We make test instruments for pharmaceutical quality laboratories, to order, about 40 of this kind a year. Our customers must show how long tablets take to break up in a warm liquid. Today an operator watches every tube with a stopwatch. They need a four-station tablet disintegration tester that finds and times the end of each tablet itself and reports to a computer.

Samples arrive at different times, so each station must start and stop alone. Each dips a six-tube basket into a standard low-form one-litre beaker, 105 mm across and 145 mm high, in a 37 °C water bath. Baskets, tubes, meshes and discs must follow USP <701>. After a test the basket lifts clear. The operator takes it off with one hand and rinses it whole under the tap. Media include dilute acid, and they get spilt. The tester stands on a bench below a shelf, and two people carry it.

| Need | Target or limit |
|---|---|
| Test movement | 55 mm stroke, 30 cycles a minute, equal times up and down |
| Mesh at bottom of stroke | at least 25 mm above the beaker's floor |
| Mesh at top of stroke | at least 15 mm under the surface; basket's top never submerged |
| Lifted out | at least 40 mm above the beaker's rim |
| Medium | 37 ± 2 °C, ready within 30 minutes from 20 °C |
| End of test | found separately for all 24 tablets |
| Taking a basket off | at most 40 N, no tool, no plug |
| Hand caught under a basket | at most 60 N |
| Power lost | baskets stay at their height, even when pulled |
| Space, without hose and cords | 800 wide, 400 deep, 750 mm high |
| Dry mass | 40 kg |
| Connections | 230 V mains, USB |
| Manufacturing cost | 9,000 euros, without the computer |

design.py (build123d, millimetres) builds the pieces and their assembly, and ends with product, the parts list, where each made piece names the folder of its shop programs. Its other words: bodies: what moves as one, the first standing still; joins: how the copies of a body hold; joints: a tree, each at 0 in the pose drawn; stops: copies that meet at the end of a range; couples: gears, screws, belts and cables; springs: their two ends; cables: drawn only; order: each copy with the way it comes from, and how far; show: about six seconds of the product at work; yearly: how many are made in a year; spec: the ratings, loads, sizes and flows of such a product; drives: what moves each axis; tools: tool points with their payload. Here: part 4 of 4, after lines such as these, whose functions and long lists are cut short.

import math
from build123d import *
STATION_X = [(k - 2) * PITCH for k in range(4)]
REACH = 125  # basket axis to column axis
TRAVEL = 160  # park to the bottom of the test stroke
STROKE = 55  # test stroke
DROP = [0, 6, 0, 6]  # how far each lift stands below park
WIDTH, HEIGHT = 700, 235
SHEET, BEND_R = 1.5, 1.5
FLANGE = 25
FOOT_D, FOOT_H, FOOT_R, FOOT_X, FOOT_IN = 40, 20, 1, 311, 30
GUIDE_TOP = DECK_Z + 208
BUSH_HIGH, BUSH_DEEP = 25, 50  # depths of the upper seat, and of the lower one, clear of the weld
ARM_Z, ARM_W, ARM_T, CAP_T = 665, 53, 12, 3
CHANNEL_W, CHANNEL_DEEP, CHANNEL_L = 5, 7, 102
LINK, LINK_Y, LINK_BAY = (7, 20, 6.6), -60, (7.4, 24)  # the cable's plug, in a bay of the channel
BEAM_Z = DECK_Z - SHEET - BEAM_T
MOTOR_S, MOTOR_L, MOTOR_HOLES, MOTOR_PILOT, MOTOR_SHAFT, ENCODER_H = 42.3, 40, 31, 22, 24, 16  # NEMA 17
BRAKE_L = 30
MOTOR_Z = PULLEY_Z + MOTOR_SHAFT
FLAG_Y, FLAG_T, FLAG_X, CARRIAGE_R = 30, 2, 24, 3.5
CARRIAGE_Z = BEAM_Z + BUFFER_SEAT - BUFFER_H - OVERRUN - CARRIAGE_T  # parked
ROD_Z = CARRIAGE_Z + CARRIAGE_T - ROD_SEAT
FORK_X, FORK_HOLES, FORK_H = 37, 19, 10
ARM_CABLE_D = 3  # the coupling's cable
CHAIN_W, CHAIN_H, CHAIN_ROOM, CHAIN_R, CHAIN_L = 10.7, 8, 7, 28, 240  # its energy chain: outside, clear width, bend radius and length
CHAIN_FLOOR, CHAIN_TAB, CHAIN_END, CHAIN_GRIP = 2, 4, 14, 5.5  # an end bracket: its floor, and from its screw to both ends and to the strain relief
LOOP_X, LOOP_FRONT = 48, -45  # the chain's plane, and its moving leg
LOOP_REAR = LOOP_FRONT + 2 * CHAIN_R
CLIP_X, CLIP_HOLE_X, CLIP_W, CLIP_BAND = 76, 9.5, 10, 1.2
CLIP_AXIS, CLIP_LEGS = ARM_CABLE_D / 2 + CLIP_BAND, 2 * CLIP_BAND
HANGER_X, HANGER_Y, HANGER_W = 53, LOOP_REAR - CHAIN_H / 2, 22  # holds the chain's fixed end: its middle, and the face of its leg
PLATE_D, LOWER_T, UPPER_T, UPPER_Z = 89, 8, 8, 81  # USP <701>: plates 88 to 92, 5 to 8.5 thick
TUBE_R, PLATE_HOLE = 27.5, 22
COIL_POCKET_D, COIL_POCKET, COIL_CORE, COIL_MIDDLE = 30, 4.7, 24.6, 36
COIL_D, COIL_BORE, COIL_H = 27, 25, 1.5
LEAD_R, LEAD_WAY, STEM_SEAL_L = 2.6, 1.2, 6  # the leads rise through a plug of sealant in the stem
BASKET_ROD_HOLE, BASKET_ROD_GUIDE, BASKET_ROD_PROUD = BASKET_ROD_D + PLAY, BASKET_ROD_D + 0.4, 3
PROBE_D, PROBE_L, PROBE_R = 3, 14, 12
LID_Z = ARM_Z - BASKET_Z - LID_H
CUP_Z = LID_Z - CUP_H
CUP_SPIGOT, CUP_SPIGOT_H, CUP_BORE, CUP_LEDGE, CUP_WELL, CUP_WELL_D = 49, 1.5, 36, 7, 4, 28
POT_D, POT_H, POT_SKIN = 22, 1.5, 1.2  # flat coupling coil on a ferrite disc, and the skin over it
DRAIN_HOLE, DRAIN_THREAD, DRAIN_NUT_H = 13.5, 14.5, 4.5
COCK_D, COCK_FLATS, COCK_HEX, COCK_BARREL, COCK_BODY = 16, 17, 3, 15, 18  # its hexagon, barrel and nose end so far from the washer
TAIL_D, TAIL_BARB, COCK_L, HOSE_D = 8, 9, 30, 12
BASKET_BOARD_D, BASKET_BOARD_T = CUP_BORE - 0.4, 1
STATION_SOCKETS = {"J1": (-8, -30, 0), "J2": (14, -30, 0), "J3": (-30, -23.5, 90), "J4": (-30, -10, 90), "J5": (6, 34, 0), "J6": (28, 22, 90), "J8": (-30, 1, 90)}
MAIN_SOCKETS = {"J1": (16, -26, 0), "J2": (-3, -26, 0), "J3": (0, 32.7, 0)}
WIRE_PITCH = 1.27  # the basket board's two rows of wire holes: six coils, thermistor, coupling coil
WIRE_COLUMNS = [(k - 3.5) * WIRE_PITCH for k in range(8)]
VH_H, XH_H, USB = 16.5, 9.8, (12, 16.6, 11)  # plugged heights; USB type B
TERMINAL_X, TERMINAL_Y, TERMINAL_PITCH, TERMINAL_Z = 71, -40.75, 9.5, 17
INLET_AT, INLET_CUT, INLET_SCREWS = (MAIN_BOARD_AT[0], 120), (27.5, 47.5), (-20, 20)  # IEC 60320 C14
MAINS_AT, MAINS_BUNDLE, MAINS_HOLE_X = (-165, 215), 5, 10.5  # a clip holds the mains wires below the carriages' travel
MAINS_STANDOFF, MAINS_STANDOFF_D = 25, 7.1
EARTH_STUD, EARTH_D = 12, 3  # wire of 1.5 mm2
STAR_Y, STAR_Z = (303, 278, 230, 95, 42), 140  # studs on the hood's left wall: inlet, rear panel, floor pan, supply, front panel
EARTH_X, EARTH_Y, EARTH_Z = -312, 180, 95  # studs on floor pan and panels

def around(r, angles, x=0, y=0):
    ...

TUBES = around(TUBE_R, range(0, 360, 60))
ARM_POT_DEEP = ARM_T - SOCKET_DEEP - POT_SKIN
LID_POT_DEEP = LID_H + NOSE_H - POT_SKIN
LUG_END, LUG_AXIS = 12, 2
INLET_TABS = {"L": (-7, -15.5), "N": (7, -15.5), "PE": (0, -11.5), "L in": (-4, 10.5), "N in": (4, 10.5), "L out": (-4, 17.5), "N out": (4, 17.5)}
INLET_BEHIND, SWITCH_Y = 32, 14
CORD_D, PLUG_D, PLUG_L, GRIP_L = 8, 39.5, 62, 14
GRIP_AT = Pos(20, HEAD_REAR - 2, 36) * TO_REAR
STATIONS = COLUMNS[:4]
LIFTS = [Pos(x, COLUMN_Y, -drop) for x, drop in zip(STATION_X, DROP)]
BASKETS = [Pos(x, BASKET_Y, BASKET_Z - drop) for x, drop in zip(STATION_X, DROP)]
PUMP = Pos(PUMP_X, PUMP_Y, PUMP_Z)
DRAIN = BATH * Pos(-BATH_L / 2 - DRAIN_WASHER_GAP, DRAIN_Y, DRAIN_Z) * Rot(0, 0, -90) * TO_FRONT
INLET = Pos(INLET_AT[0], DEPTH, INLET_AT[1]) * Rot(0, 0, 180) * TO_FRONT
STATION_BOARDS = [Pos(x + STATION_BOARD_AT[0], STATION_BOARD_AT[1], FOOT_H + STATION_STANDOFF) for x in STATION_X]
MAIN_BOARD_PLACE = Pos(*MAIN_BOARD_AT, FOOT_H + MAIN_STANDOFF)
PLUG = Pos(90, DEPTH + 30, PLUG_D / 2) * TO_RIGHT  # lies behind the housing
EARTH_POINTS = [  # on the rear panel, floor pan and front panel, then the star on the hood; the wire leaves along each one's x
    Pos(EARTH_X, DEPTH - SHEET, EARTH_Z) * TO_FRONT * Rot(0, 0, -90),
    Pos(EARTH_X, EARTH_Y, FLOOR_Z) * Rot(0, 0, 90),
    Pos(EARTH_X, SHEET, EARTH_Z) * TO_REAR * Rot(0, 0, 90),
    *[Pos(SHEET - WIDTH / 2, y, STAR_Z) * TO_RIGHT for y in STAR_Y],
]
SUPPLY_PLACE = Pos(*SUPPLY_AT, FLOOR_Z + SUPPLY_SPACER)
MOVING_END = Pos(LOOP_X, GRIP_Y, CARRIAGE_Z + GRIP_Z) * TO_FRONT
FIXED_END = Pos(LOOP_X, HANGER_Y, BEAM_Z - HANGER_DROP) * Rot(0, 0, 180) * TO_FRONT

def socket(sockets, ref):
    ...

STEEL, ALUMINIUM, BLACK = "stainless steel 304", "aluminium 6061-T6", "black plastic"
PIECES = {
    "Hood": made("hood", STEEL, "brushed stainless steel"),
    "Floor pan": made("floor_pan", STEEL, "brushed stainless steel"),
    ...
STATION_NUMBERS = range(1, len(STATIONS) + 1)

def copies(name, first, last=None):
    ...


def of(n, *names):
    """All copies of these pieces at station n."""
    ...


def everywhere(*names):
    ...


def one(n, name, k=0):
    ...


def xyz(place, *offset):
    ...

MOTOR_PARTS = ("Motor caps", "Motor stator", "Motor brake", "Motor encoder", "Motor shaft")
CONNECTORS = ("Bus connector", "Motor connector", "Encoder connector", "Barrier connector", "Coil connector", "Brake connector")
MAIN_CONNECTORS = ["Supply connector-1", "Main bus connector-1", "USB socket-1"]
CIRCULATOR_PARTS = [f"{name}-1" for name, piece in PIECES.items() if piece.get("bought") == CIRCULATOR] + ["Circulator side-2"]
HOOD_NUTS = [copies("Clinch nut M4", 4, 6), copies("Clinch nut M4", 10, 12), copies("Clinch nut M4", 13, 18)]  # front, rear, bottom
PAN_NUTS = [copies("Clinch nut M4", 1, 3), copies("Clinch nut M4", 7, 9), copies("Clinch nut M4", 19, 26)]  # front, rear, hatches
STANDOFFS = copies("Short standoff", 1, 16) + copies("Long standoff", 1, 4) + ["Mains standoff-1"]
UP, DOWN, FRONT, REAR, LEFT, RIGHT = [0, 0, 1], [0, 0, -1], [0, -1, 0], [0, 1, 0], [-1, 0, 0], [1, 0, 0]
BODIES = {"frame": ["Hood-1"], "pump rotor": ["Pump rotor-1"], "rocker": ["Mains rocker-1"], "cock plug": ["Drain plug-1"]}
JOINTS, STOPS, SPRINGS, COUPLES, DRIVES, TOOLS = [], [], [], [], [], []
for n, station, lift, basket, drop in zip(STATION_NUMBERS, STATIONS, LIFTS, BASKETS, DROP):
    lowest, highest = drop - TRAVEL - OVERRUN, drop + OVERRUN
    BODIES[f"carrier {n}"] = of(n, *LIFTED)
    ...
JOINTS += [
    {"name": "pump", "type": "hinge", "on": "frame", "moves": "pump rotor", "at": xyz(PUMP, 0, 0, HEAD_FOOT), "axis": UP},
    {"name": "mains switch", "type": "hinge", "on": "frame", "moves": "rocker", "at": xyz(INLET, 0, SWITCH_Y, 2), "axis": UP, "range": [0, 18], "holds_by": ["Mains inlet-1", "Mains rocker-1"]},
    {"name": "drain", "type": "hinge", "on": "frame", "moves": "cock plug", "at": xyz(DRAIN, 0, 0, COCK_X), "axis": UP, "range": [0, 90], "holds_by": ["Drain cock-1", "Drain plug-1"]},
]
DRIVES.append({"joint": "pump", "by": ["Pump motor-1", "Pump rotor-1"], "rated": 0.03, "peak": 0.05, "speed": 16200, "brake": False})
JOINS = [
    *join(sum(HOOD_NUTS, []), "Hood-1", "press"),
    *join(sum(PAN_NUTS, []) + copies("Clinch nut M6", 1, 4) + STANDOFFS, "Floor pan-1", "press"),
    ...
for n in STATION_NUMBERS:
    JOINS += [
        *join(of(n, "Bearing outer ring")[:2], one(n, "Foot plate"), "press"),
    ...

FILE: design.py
# ---------------------------------------------------------------- cables
def cable(d, finish, *route, bend=3.2):
    """A cable along a route of (body, point), its corners rounded to so many diameters, or to those that follow the point."""
    points = [Vector(*point) for _, point, *_ in route]
    ways = [(b - a).normalized() for a, b in zip(points, points[1:])]
    through = [(route[0][0], points[0], ways[0])]
    for (body, _, *own), corner, before, after in zip(route[1:], points[1:], ways, ways[1:]):
        run = (own[0] if own else bend) * d * math.tan(math.radians(before.get_angle(after)) / 2)
        through += [(body, corner - before * run, before), (body, corner + after * run, after)]
    through.append((route[-1][0], points[-1], ways[-1]))
    apart = [b for a, b in zip([None] + through, through) if a is None or (b[1] - a[1]).length > 0.05]
    return {"d": d, "finish": finish, "through": [[body, [round(v, 2) for v in point], [round(v, 3) for v in way]] for body, point, way in apart]}


def on(body, frame, *points):
    return [(body, xyz(frame, *point)) for point in points]


def fixed(*points):
    return [("frame", point) for point in points]


def above(point, z):
    return [point[0], point[1], z]


def station_plug(n, ref):
    return xyz(STATION_BOARDS[n - 1] * socket(STATION_SOCKETS, ref), 0, 0, VH_H if ref in ("J1", "J2") else XH_H)


def main_plug(ref, x=0):
    return xyz(MAIN_BOARD_PLACE * socket(MAIN_SOCKETS, ref), x, 0, VH_H)


def terminal(k):
    """The supply's terminals: L, N, earth, minus twice, plus twice."""
    return xyz(SUPPLY_PLACE, TERMINAL_X, TERMINAL_Y + k * TERMINAL_PITCH, TERMINAL_Z + 2.5)


def tab(name, out=0):
    return xyz(INLET, *INLET_TABS[name], -INLET_BEHIND - out)


def lug(k, out=0):
    return xyz(EARTH_POINTS[k], LUG_END + out, 0, 1 + LUG_AXIS)


BUS_Z, WIRE_X = 150, -184
ARCH_Y, ARCH_Z, ROD_CABLE_Y, BUS_ASIDE = LOOP_FRONT + 20, CARRIAGE_Z + 21, -3, (82, -20)  # the first bus cable swings clear of the chain
# the chain's foot when parked; it sinks half as far as the lift
LOOP_Z = (MOVING_END.position.Z + FIXED_END.position.Z - 2 * CHAIN_END + math.pi * CHAIN_R - CHAIN_L) / 2 - CHAIN_R
MAINS_Z, MAINS_RISE = FOOT_H + MAINS_STANDOFF + MAINS_BUNDLE / 2 + CLIP_BAND, 20  # in the clip, and over the supply
ARM_CABLE_Z, ARM_LEAD_Z = ARM_Z + ARM_T - CHANNEL_DEEP + LINK[2] / 2, ARM_Z + ARM_T - ARM_POT_DEEP / 2
LEAD_Z, LEAD_D, PAIR = COIL_POCKET - 0.7, 0.4, (-0.3, 0.3)


def station_cables(n):
    station, lift, basket, carrier = STATIONS[n - 1], LIFTS[n - 1], BASKETS[n - 1], f"carrier {n}"
    motor, encoder, barrier, coil, brake = (station_plug(n, ref) for ref in ("J3", "J4", "J5", "J6", "J8"))
    bus_from, bus_to = main_plug("J2") if n == 1 else station_plug(n - 1, "J2"), station_plug(n, "J1")
    motor_side, clip_z, board_z = STATION_X[n - 1] + MOTOR_S / 2, BEAM_Z - CLIP_AXIS, CUP_Z + CUP_LEDGE
    motor_z, brake_z, encoder_z = (MOTOR_Z + MOTOR_L + z for z in (-5, BRAKE_L / 2, BRAKE_L + ENCODER_H / 2))
    barrier_from, under_z, loop_z = xyz(station, FORK_X + 8, FLAG_Y, BEAM_Z - FORK_H / 2), CARRIAGE_Z - CLIP_AXIS, LOOP_Z - DROP[n - 1] / 2
    barrier_top, clip_at = [barrier[0], *barrier_from[1:]], xyz(station, CLIP_X - 0.7 * CLIP_W, LOOP_REAR, clip_z)
    bus_aside, rows = [xyz(station, *BUS_ASIDE, BUS_Z)] if n == 1 else [], (-WIRE_PITCH / 2, WIRE_PITCH / 2)

    def loop(d):
        """The chain's foot, for what is d across."""
        return [("frame", xyz(station, LOOP_X, y, loop_z), CHAIN_R / d) for y in (LOOP_FRONT, LOOP_REAR)]

    def lead(finish, column, row, *across):
        """Across the potting, up the stem, and into its hole in the board."""
        hole = (WIRE_COLUMNS[column], row)
        return cable(LEAD_D, finish, *on(carrier, basket, *across, above(across[-1], CUP_Z - 1), above(hole, board_z - 2), above(hole, board_z)))

    return [
        cable(5, "grey plastic", *fixed(bus_from, above(bus_from, BUS_Z), *bus_aside, above(bus_to, BUS_Z), bus_to)),
        cable(4, BLACK, *fixed([motor_side, motor[1], motor_z], above(motor, motor_z), motor)),
        cable(3, "grey plastic", *fixed([motor_side, encoder[1], encoder_z], above(encoder, encoder_z), encoder)),
        cable(3, "red plastic", *fixed([motor_side, brake[1], brake_z], above(brake, brake_z), brake)),
        cable(3, BLACK, *fixed(barrier_from, barrier_top, above(barrier_top, 90), above(barrier, 90), barrier)),
        cable(1.2, "copper", *on(carrier, lift, (0, POT_D / 2 - REACH, ARM_LEAD_Z), (0, 5 - CHANNEL_L, ARM_LEAD_Z), (0, 20 - CHANNEL_L, ARM_CABLE_Z), (0, LINK_Y - LINK[1] / 2, ARM_CABLE_Z))),
        cable(  # coupling: from the arm's plug down the rod, over an arch into the chain, and from its fixed end through the beam's clip
            ARM_CABLE_D, "orange plastic",
            *on(carrier, lift, (0, LINK_Y + LINK[1] / 2, ARM_CABLE_Z), (0, ROD_CABLE_Y, ARM_CABLE_Z), (0, ROD_CABLE_Y, under_z), (LOOP_X, ROD_CABLE_Y, under_z)),
            *on(carrier, lift, (LOOP_X, ARCH_Y, under_z), (LOOP_X, ARCH_Y, ARCH_Z), (LOOP_X, LOOP_FRONT, ARCH_Z)),
            *loop(ARM_CABLE_D), *on("frame", station, *[(x, LOOP_REAR, clip_z - SHEET) for x in (LOOP_X, HANGER_X + HANGER_W / 2)]),
            *fixed(clip_at, [coil[0], *clip_at[1:]], above(coil, clip_z), coil),
        ),
        cable(CHAIN_H, BLACK, *on(carrier, lift * MOVING_END, (0, -CHAIN_END, CHAIN_H / 2)), *loop(CHAIN_H), *on("frame", station * FIXED_END, (0, -CHAIN_END, CHAIN_H / 2))),
        *[
            lead("copper", column, row, *[xyz(Rot(0, 0, angle), r, side, LEAD_Z) for r in (TUBE_R - COIL_D / 2, LEAD_R)])
            for angle, column in zip(range(0, 360, 60), (6, 5, 2, 0, 1, 4)) for row, side in zip(rows, PAIR)
        ],
        *[lead("red plastic", 3, row, (side, -PROBE_R, COIL_POCKET - 0.3), (side, -7, LEAD_Z), (side, 0, LEAD_Z)) for row, side in zip(rows, PAIR)],
        *[cable(LEAD_D, "copper", *on(carrier, basket, (WIRE_COLUMNS[7], y, LID_Z + LID_POT_DEEP - POT_H), (WIRE_COLUMNS[7], y, board_z + BASKET_BOARD_T))) for y in rows],
    ]


def supply_wire(finish, k, pole, z):
    start, end = terminal(k), main_plug("J1", pole)
    return cable(2.4, finish, *fixed(start, above(start, z), [WIRE_X, start[1] + 40, z], [WIRE_X, end[1] - 40, z], above(end, z), end))


def mains_wire(finish, *points):
    return cable(2.2, finish, *fixed(*points))


def to_terminal(k, start):
    """From above the floor's rear, down and through the mains clip to the supply's terminal k."""
    (x, z), end = around(1.2, (180, 0), MAINS_AT[0], MAINS_Z)[k], terminal(k)
    high = z + MAINS_RISE
    return [[x, *start[1:]], [x, start[1], z], [x, 160, z], [x, 120, high], [x, end[1], high], above(end, high), end]


def mains_wires(finish, pole, k):
    out = tab(f"{pole} out", 14 + 6 * k)
    return [
        mains_wire(finish, tab(pole), tab(pole, 10), tab(f"{pole} in", 10), tab(f"{pole} in")),
        mains_wire(finish, tab(f"{pole} out"), out, *to_terminal(k, out)),
    ]


def earth_wire(k, z, *points):
    """From the star's stud k down to the height z, and on."""
    start = lug(len(EARTH_POINTS) - len(STAR_Y) + k)
    return cable(EARTH_D, "green plastic", *fixed(start, above(start, z), *points))


CORD_FROM = xyz(PUMP * GRIP_AT, 0, 0, -30)  # at the pump motor's terminals
HOSE_FROM = xyz(DRAIN, 0, 0, COCK_BODY)  # pushed over the tail; it sags past the deck's edge to the bench
HOSE_WAY = [xyz(DRAIN, 0, 0, COCK_L + HOSE_D), (-446, 146, 242), (-650, 115, HOSE_D / 2), (-720, 115, HOSE_D / 2)]
PE_X, PE_OUT = INLET_AT[0] - 26, tab("PE", 16)  # the earth wire turns back behind the first rail
CABLES = [
    *[c for n in STATION_NUMBERS for c in station_cables(n)],
    supply_wire("red plastic", 5, -2, 78),
    supply_wire(BLACK, 4, 2, 84),
    *mains_wires("brown plastic", "L", 0),
    *mains_wires("blue plastic", "N", 1),
    earth_wire(0, PE_OUT[2], [PE_X, STAR_Y[0], PE_OUT[2]], [PE_X, *PE_OUT[1:]], PE_OUT, tab("PE")),
    earth_wire(1, 55, above(lug(0), 55), lug(0)),
    earth_wire(2, 80, [EARTH_X, STAR_Y[2], 50], [EARTH_X, STAR_Y[2], lug(1)[2]], lug(1)),
    earth_wire(3, 92, [EARTH_X, terminal(2)[1], 92], above(terminal(2), 92), terminal(2)),
    earth_wire(4, 55, above(lug(2), 55), lug(2)),
    cable(CORD_D, BLACK, *fixed(CORD_FROM, [CORD_FROM[0], xyz(PLUG)[1], CORD_FROM[2]], [CORD_FROM[0], *xyz(PLUG)[1:]], xyz(PLUG, 0, 0, PLUG_L)), bend=6),
    cable(HOSE_D, "#e4e7ee plastic", *fixed(HOSE_FROM), ("frame", HOSE_WAY[0], 3.2), *fixed(*HOSE_WAY[1:]), bend=10),
]


# ---------------------------------------------------------------- order of assembly
def put(parts, way=None, travel=25):
    return {"put": parts, "from": way, "travel": travel} if way else {"put": parts}


def group(name, *steps):
    return {"group": name, "steps": list(steps)}


def earth_point(k, way, last=None):
    return [put(copies(name, k, last), way) for name in ("Earth stud", "Earth lug", "Earth nut")]


def bearing(n, k):
    return [one(n, "Bearing outer ring", k), one(n, "Bearing inner ring", k)]


def drive_groups(n):
    return [
        group(
            f"carriage {n}", put(of(n, "Carriage")), put(of(n, "Rod pin"), RIGHT), put(of(n, "Roller"), REAR), put(of(n, "Roller axle"), REAR),
            put(of(n, "Moving chain end"), FRONT), put(of(n, "Moving end screw"), FRONT),
        ),
        group(
            f"drive {n}", put(of(n, "Foot plate")), put(bearing(n, 1), DOWN), put(bearing(n, 0), DOWN),
            put(of(n, "Lead screw", "Lead nut"), UP, 45), put(of(n, "Bearing nut"), DOWN),
            put(of(n, "Bearing retainer"), DOWN), put(of(n, "Retainer screw"), DOWN),
            put(of(n, *MOTOR_PARTS), UP, 40), put(of(n, "Motor screw"), DOWN),
            put(of(n, "Pulley"), DOWN), put(of(n, "Pulley set screw"), RIGHT),
            {"put": of(n, "Belt"), "in_place": "wound"},  # endless: slipped over both pulleys with the motor slid in, which is then drawn back
            put([one(n, "Buffer")], UP), put([f"@carriage {n}"], UP, 40), put(of(n, "Nut screw"), UP),
            put(of(n, "Rail", "Pillar"), UP, 200), put(of(n, "Foot plate screw", "Frame standoff"), DOWN),
        ),
    ]


def station_groups(n):
    return [
        group(
            f"column {n}", put(of(n, "Column flange")), put(of(n, "Guide tube"), UP), put([one(n, "Bush")], DOWN, BUSH_DEEP + 5),
            put([one(n, "Bush", 1)], UP, 30), put(of(n, "Wiper"), UP), put(of(n, "O-ring"), DOWN),
        ),
        group(f"rod {n}", put(of(n, "Rod flange")), put(of(n, "Lift rod"), DOWN), put(of(n, "Arm pin"), UP)),
        group(f"hanger {n}", put(of(n, "Chain hanger")), put(of(n, "Hanger nut"), FRONT)),
        group(f"arm {n}", put(of(n, "Arm")), put(of(n, "Arm magnet", "Arm coil", "Arm plug"), UP), {"put": of(n, "Magnet seal"), "in_place": "poured"}),
        group(f"board {n}", put(of(n, "Station board")), put(of(n, *CONNECTORS), UP)),
        group(f"lid {n}", put(of(n, "Coupling lid")), put(of(n, "Basket magnet", "Basket coil"), DOWN)),
        group(
            f"basket {n}", put(of(n, "Lower plate")), put(of(n, "Sensing coil"), DOWN), put(of(n, "Thermistor"), UP), put(of(n, "Stem"), UP),
            *[{"put": of(n, name), "in_place": "poured"} for name in ("Stem seal", "Potting")], put(of(n, "Coil cover"), DOWN),
            put(of(n, "Basket rod"), UP), put(of(n, "Mesh"), DOWN), put(of(n, "Mesh plate"), DOWN), put(of(n, "Mesh screw"), DOWN), put(of(n, "Glass tube"), UP, 140),
            put(of(n, "Upper plate"), UP, 85), put(of(n, "Stop screw"), REAR, 40), put(of(n, "Spring"), UP, 55), put(of(n, "Coupling cup"), UP),
            put(of(n, "Basket board"), UP), put(of(n, "Lid gasket"), UP), put([f"@lid {n}"], UP), put(of(n, "Lid screw"), UP),
        ),
    ]


def all_of(name):
    return [f"@{name} {n}" for n in STATION_NUMBERS]


ORDER = [
    put(["Hood-1"]), put(copies("Corner weld", 1, 2), FRONT), put(copies("Corner weld", 3, 4), REAR), put(copies("Pad stud", 1, 4), UP),
    put(HOOD_NUTS[0], REAR), put(HOOD_NUTS[1], FRONT), *earth_point(4, RIGHT, len(EARTH_POINTS)),
    *[{"put": nuts, "path": [[0, 0, 10], [inward, 0, 0], [0, 0, -30]]} for nuts, inward in ((HOOD_NUTS[2][:3], FLANGE), (HOOD_NUTS[2][3:], -FLANGE))],
    *[g for n in STATION_NUMBERS for g in drive_groups(n) + station_groups(n)],
    group(
        "beam", put(["Drive beam-1"]), *[put(bearing(n, 2), DOWN) for n in STATION_NUMBERS],
        put([one(n, "Buffer", 1) for n in STATION_NUMBERS] + everywhere("Light barrier", "Cable clip"), DOWN),
        *[put([hanger], DOWN) for hanger in all_of("hanger")], put(everywhere("Barrier screw", "Clip screw", "Hanger screw"), DOWN),
        put(everywhere("Fixed chain end"), REAR), put(everywhere("Fixed end screw"), REAR),
        *[put([drive], DOWN, 40) for drive in all_of("drive")], put(everywhere("Beam screw"), UP),
    ),
    put(["@beam"], DOWN, HEIGHT + 5),
    group("post", put(["Column flange-5"]), put(["Post-1"], UP), put(["Post pin-1"], RIGHT, 40), put(["O-ring-5"], DOWN), put(["Post plug-1"], UP)),
    *[put([column], UP) for column in all_of("column") + ["@post"]], put(copies("Flange screw", 1, 15), UP),
    *[put([rod], UP, GUIDE_TOP - ROD_Z + 10) for rod in all_of("rod")], put(everywhere("Clamp screw"), REAR, 100),
    *[put([arm], UP) for arm in all_of("arm")], put(everywhere("Arm cap"), UP), put(everywhere("Arm screw", "Cap screw"), UP),
    group("main board", put(["Main board-1"]), put(MAIN_CONNECTORS, UP)),
    group(
        "floor", put(["Floor pan-1"]), put(PAN_NUTS[0], REAR), put(PAN_NUTS[1], FRONT), put(PAN_NUTS[2] + copies("Clinch nut M6", 1, 4), UP),
        put(STANDOFFS, DOWN, 30), *earth_point(2, UP), put(["Mains clip-1"], UP), put(["Mains clip screw-1"], UP),
        put(copies("Foot", 1, 4), DOWN), put(copies("Foot screw", 1, 4), DOWN, 30),
        put(copies("Supply spacer", 1, 4), UP), put(["Power supply-1"], UP, 30), put(copies("Supply screw", 1, 4), DOWN),
        *[put([card], UP) for card in all_of("board") + ["@main board"]], put(copies("Board screw", 1, 20), UP),
    ),
    put(["@floor"], DOWN, 60), put(copies("Panel screw", 13, 18) + everywhere("Frame screw"), DOWN),
    put(everywhere("Belt cover"), DOWN, 10), put(copies("Panel screw", 19, 26), DOWN, 10),
    group("front", put(["Front panel-1"]), *earth_point(3, REAR), put(["Panel seal-1"], REAR), put(copies("Panel spacer", 1, 6), REAR)),
    put(["@front"], FRONT), put(copies("Panel screw", 1, 6), FRONT),
    group(
        "rear", put(["Rear panel-1"]), put(["Drip hood-1"], REAR), put(copies("Clinch nut M3", 1, 2), FRONT), *earth_point(1, FRONT),
        put(["Panel seal-2"], FRONT), put(copies("Panel spacer", 7, 12), FRONT),
        put(["Mains inlet-1", "Mains rocker-1"], REAR, 40), put(copies("Inlet screw", 1, 2), REAR),
    ),
    put(["@rear"], REAR, 40), put(copies("Panel screw", 7, 12), REAR), put(copies("Bath pad", 1, 4), UP),
    group(
        "bath", put(["Bath floor-1"]), put(everywhere("Pedestal"), UP), put(["Bath side-1"], REAR), put(["Bath front-1"], FRONT),
        put(["Bath end-1"], RIGHT), put(["Bath drain end-1"], LEFT),
        put(["Drain washer-1"], LEFT), put(["Drain cock-1", "Drain plug-1"], LEFT), put(["Drain nut-1"], RIGHT, 12),
    ),
    {"put": ["@bath"], "path": [[0, 0, 5], [0, -200, 0]]},
    {"put": ["Bath cover-1"], "path": [[0, 0, 10], [0, -200, 0]]},
    {"put": everywhere("Beaker"), "path": [[0, 0, 125], [0, -200, 0]]},
    group("circulator", put(CIRCULATOR_PARTS), put(["Bracket-1"], REAR, 40), put(copies("Circulator screw", 1, 2), DOWN)),
    put(["@circulator"], UP, 190), put(["Bracket clamp screw-1"], RIGHT, 45), put(["Circulator plug-1"], REAR),
    *[{"put": [basket], "path": [[0, 0, -12], [0, -200, 0]]} for basket in all_of("basket")],
    *[group(disc, put([disc]), put([ring], UP), {"put": [seal], "in_place": "poured"}) for disc, ring, seal in zip(*map(everywhere, ("Disc", "Disc ring", "Ring seal")))],
    *[{"put": [f"@{disc}"], "path": [[0, 0, UPPER_Z + UPPER_T + BASKET_ROD_PROUD], [round(x), round(y), 0]]} for disc, (x, y) in zip(everywhere("Disc"), TUBES * len(STATIONS))],
]


# ---------------------------------------------------------------- at work
def scene(below_park, seconds, pump_turns):
    return {"move": {**{f"lift {n}": drop - below_park for n, drop in zip(STATION_NUMBERS, DROP)}, "pump": 360 * pump_turns}, "seconds": seconds}


product = {
    "name": "Four-station tablet disintegration tester",
    "yearly": 40,
    "pieces": PIECES,
    "bodies": BODIES,
    "joins": JOINS,
    "joints": JOINTS,
    "stops": STOPS,
    "springs": SPRINGS,
    "couples": COUPLES,
    "drives": DRIVES,
    "tools": TOOLS,
    # Rails
    #   230 V, 1.7 A   mains inlet with fuse and two-pole switch -> supply; the switch cuts all four lifts, and their brakes close.
    #                  Earth: the inlet has its own stud on the hood; from studs beside it one wire each runs to rear panel, floor pan, supply and front panel.
    #   24 V, 6.5 A    supply -> main board J1 -> 6.3 A fuse -> J2 -> bus cable (24 V, 0 V, RS-485 A and B) through J1 and J2 of the four station boards, 1.2 A each.
    #                  The main board biases and terminates the bus; a switch on each station board gives its address, and terminates the last.
    #   5 V, 0.5 A     a step-down module on the main board and on each station board.
    #   3.3 V, 15 mA   rectifier and regulator on each basket board, fed through the coupling coils at 125 kHz: 4 to 7 V at 20 mA, for a coupling of 0.65 to 0.35.
    #   230 V, 9 A     the circulator's own cord; its controller runs heater and pump, and its float and safety sensor cut both.
    # At each station
    #   motor, 1.08 A a phase  two A4950 bridges with mixed decay (3.5 A) -> J3, black lead
    #   brake, 24 V 0.15 A     MOSFET and flywheel diode -> J8, red lead
    #   encoder                J4, grey lead; at a lag of 0.2 mm the controller stops the lift and raises it
    #   light barrier (park)   J5, black lead
    #   arm coil               push-pull driver and detector -> J6, orange cable through energy chain and rod to the plug in the arm:
    #                          2 x 0.25 mm2, PUR, rated for ten million bends at 7.5 diameters; it rolls at 9
    #   six sensing coils      two inductance converters on the basket board, twisted pairs up the stem
    #   thermistor             basket board, red pair up the stem
    #   basket coil            basket board, its own pair
    # The white hose drains the bath.
    "cables": CABLES,
    "order": ORDER,
    "show": [scene(TRAVEL, 1.7, 4), scene(TRAVEL - STROKE, 1, 6), scene(TRAVEL, 1, 8), scene(TRAVEL - STROKE, 1, 10), scene(TRAVEL, 1, 12), scene(0, 1.7, 16)],
    "spec": {
        "size": [None, None, 680],
        "grams": 30000,
        "volts": 230,
        "watts": 2150,
        "hot": {"Circulator heater-1": 65, "Circulator base-1": 40},  # the sheath at 10 W/cm2, and the pump beside it, in a bath of 37 C
        "loads": [{"on": "Bath floor-1", "newtons": 130, "way": DOWN}, {"on": "Lower plate-1", "newtons": 5, "way": DOWN}],  # water; drag and liquid
        "flows": [{"of": "water", "bar": 0.015, "in": xyz(DRAIN, 0, 0, 1 - DRAIN_THREAD), "out": xyz(DRAIN, 0, 0, COCK_L - 1), "open": {"drain": 90}, "shut": {"drain": 0}, "bore": 5}],
    },
}
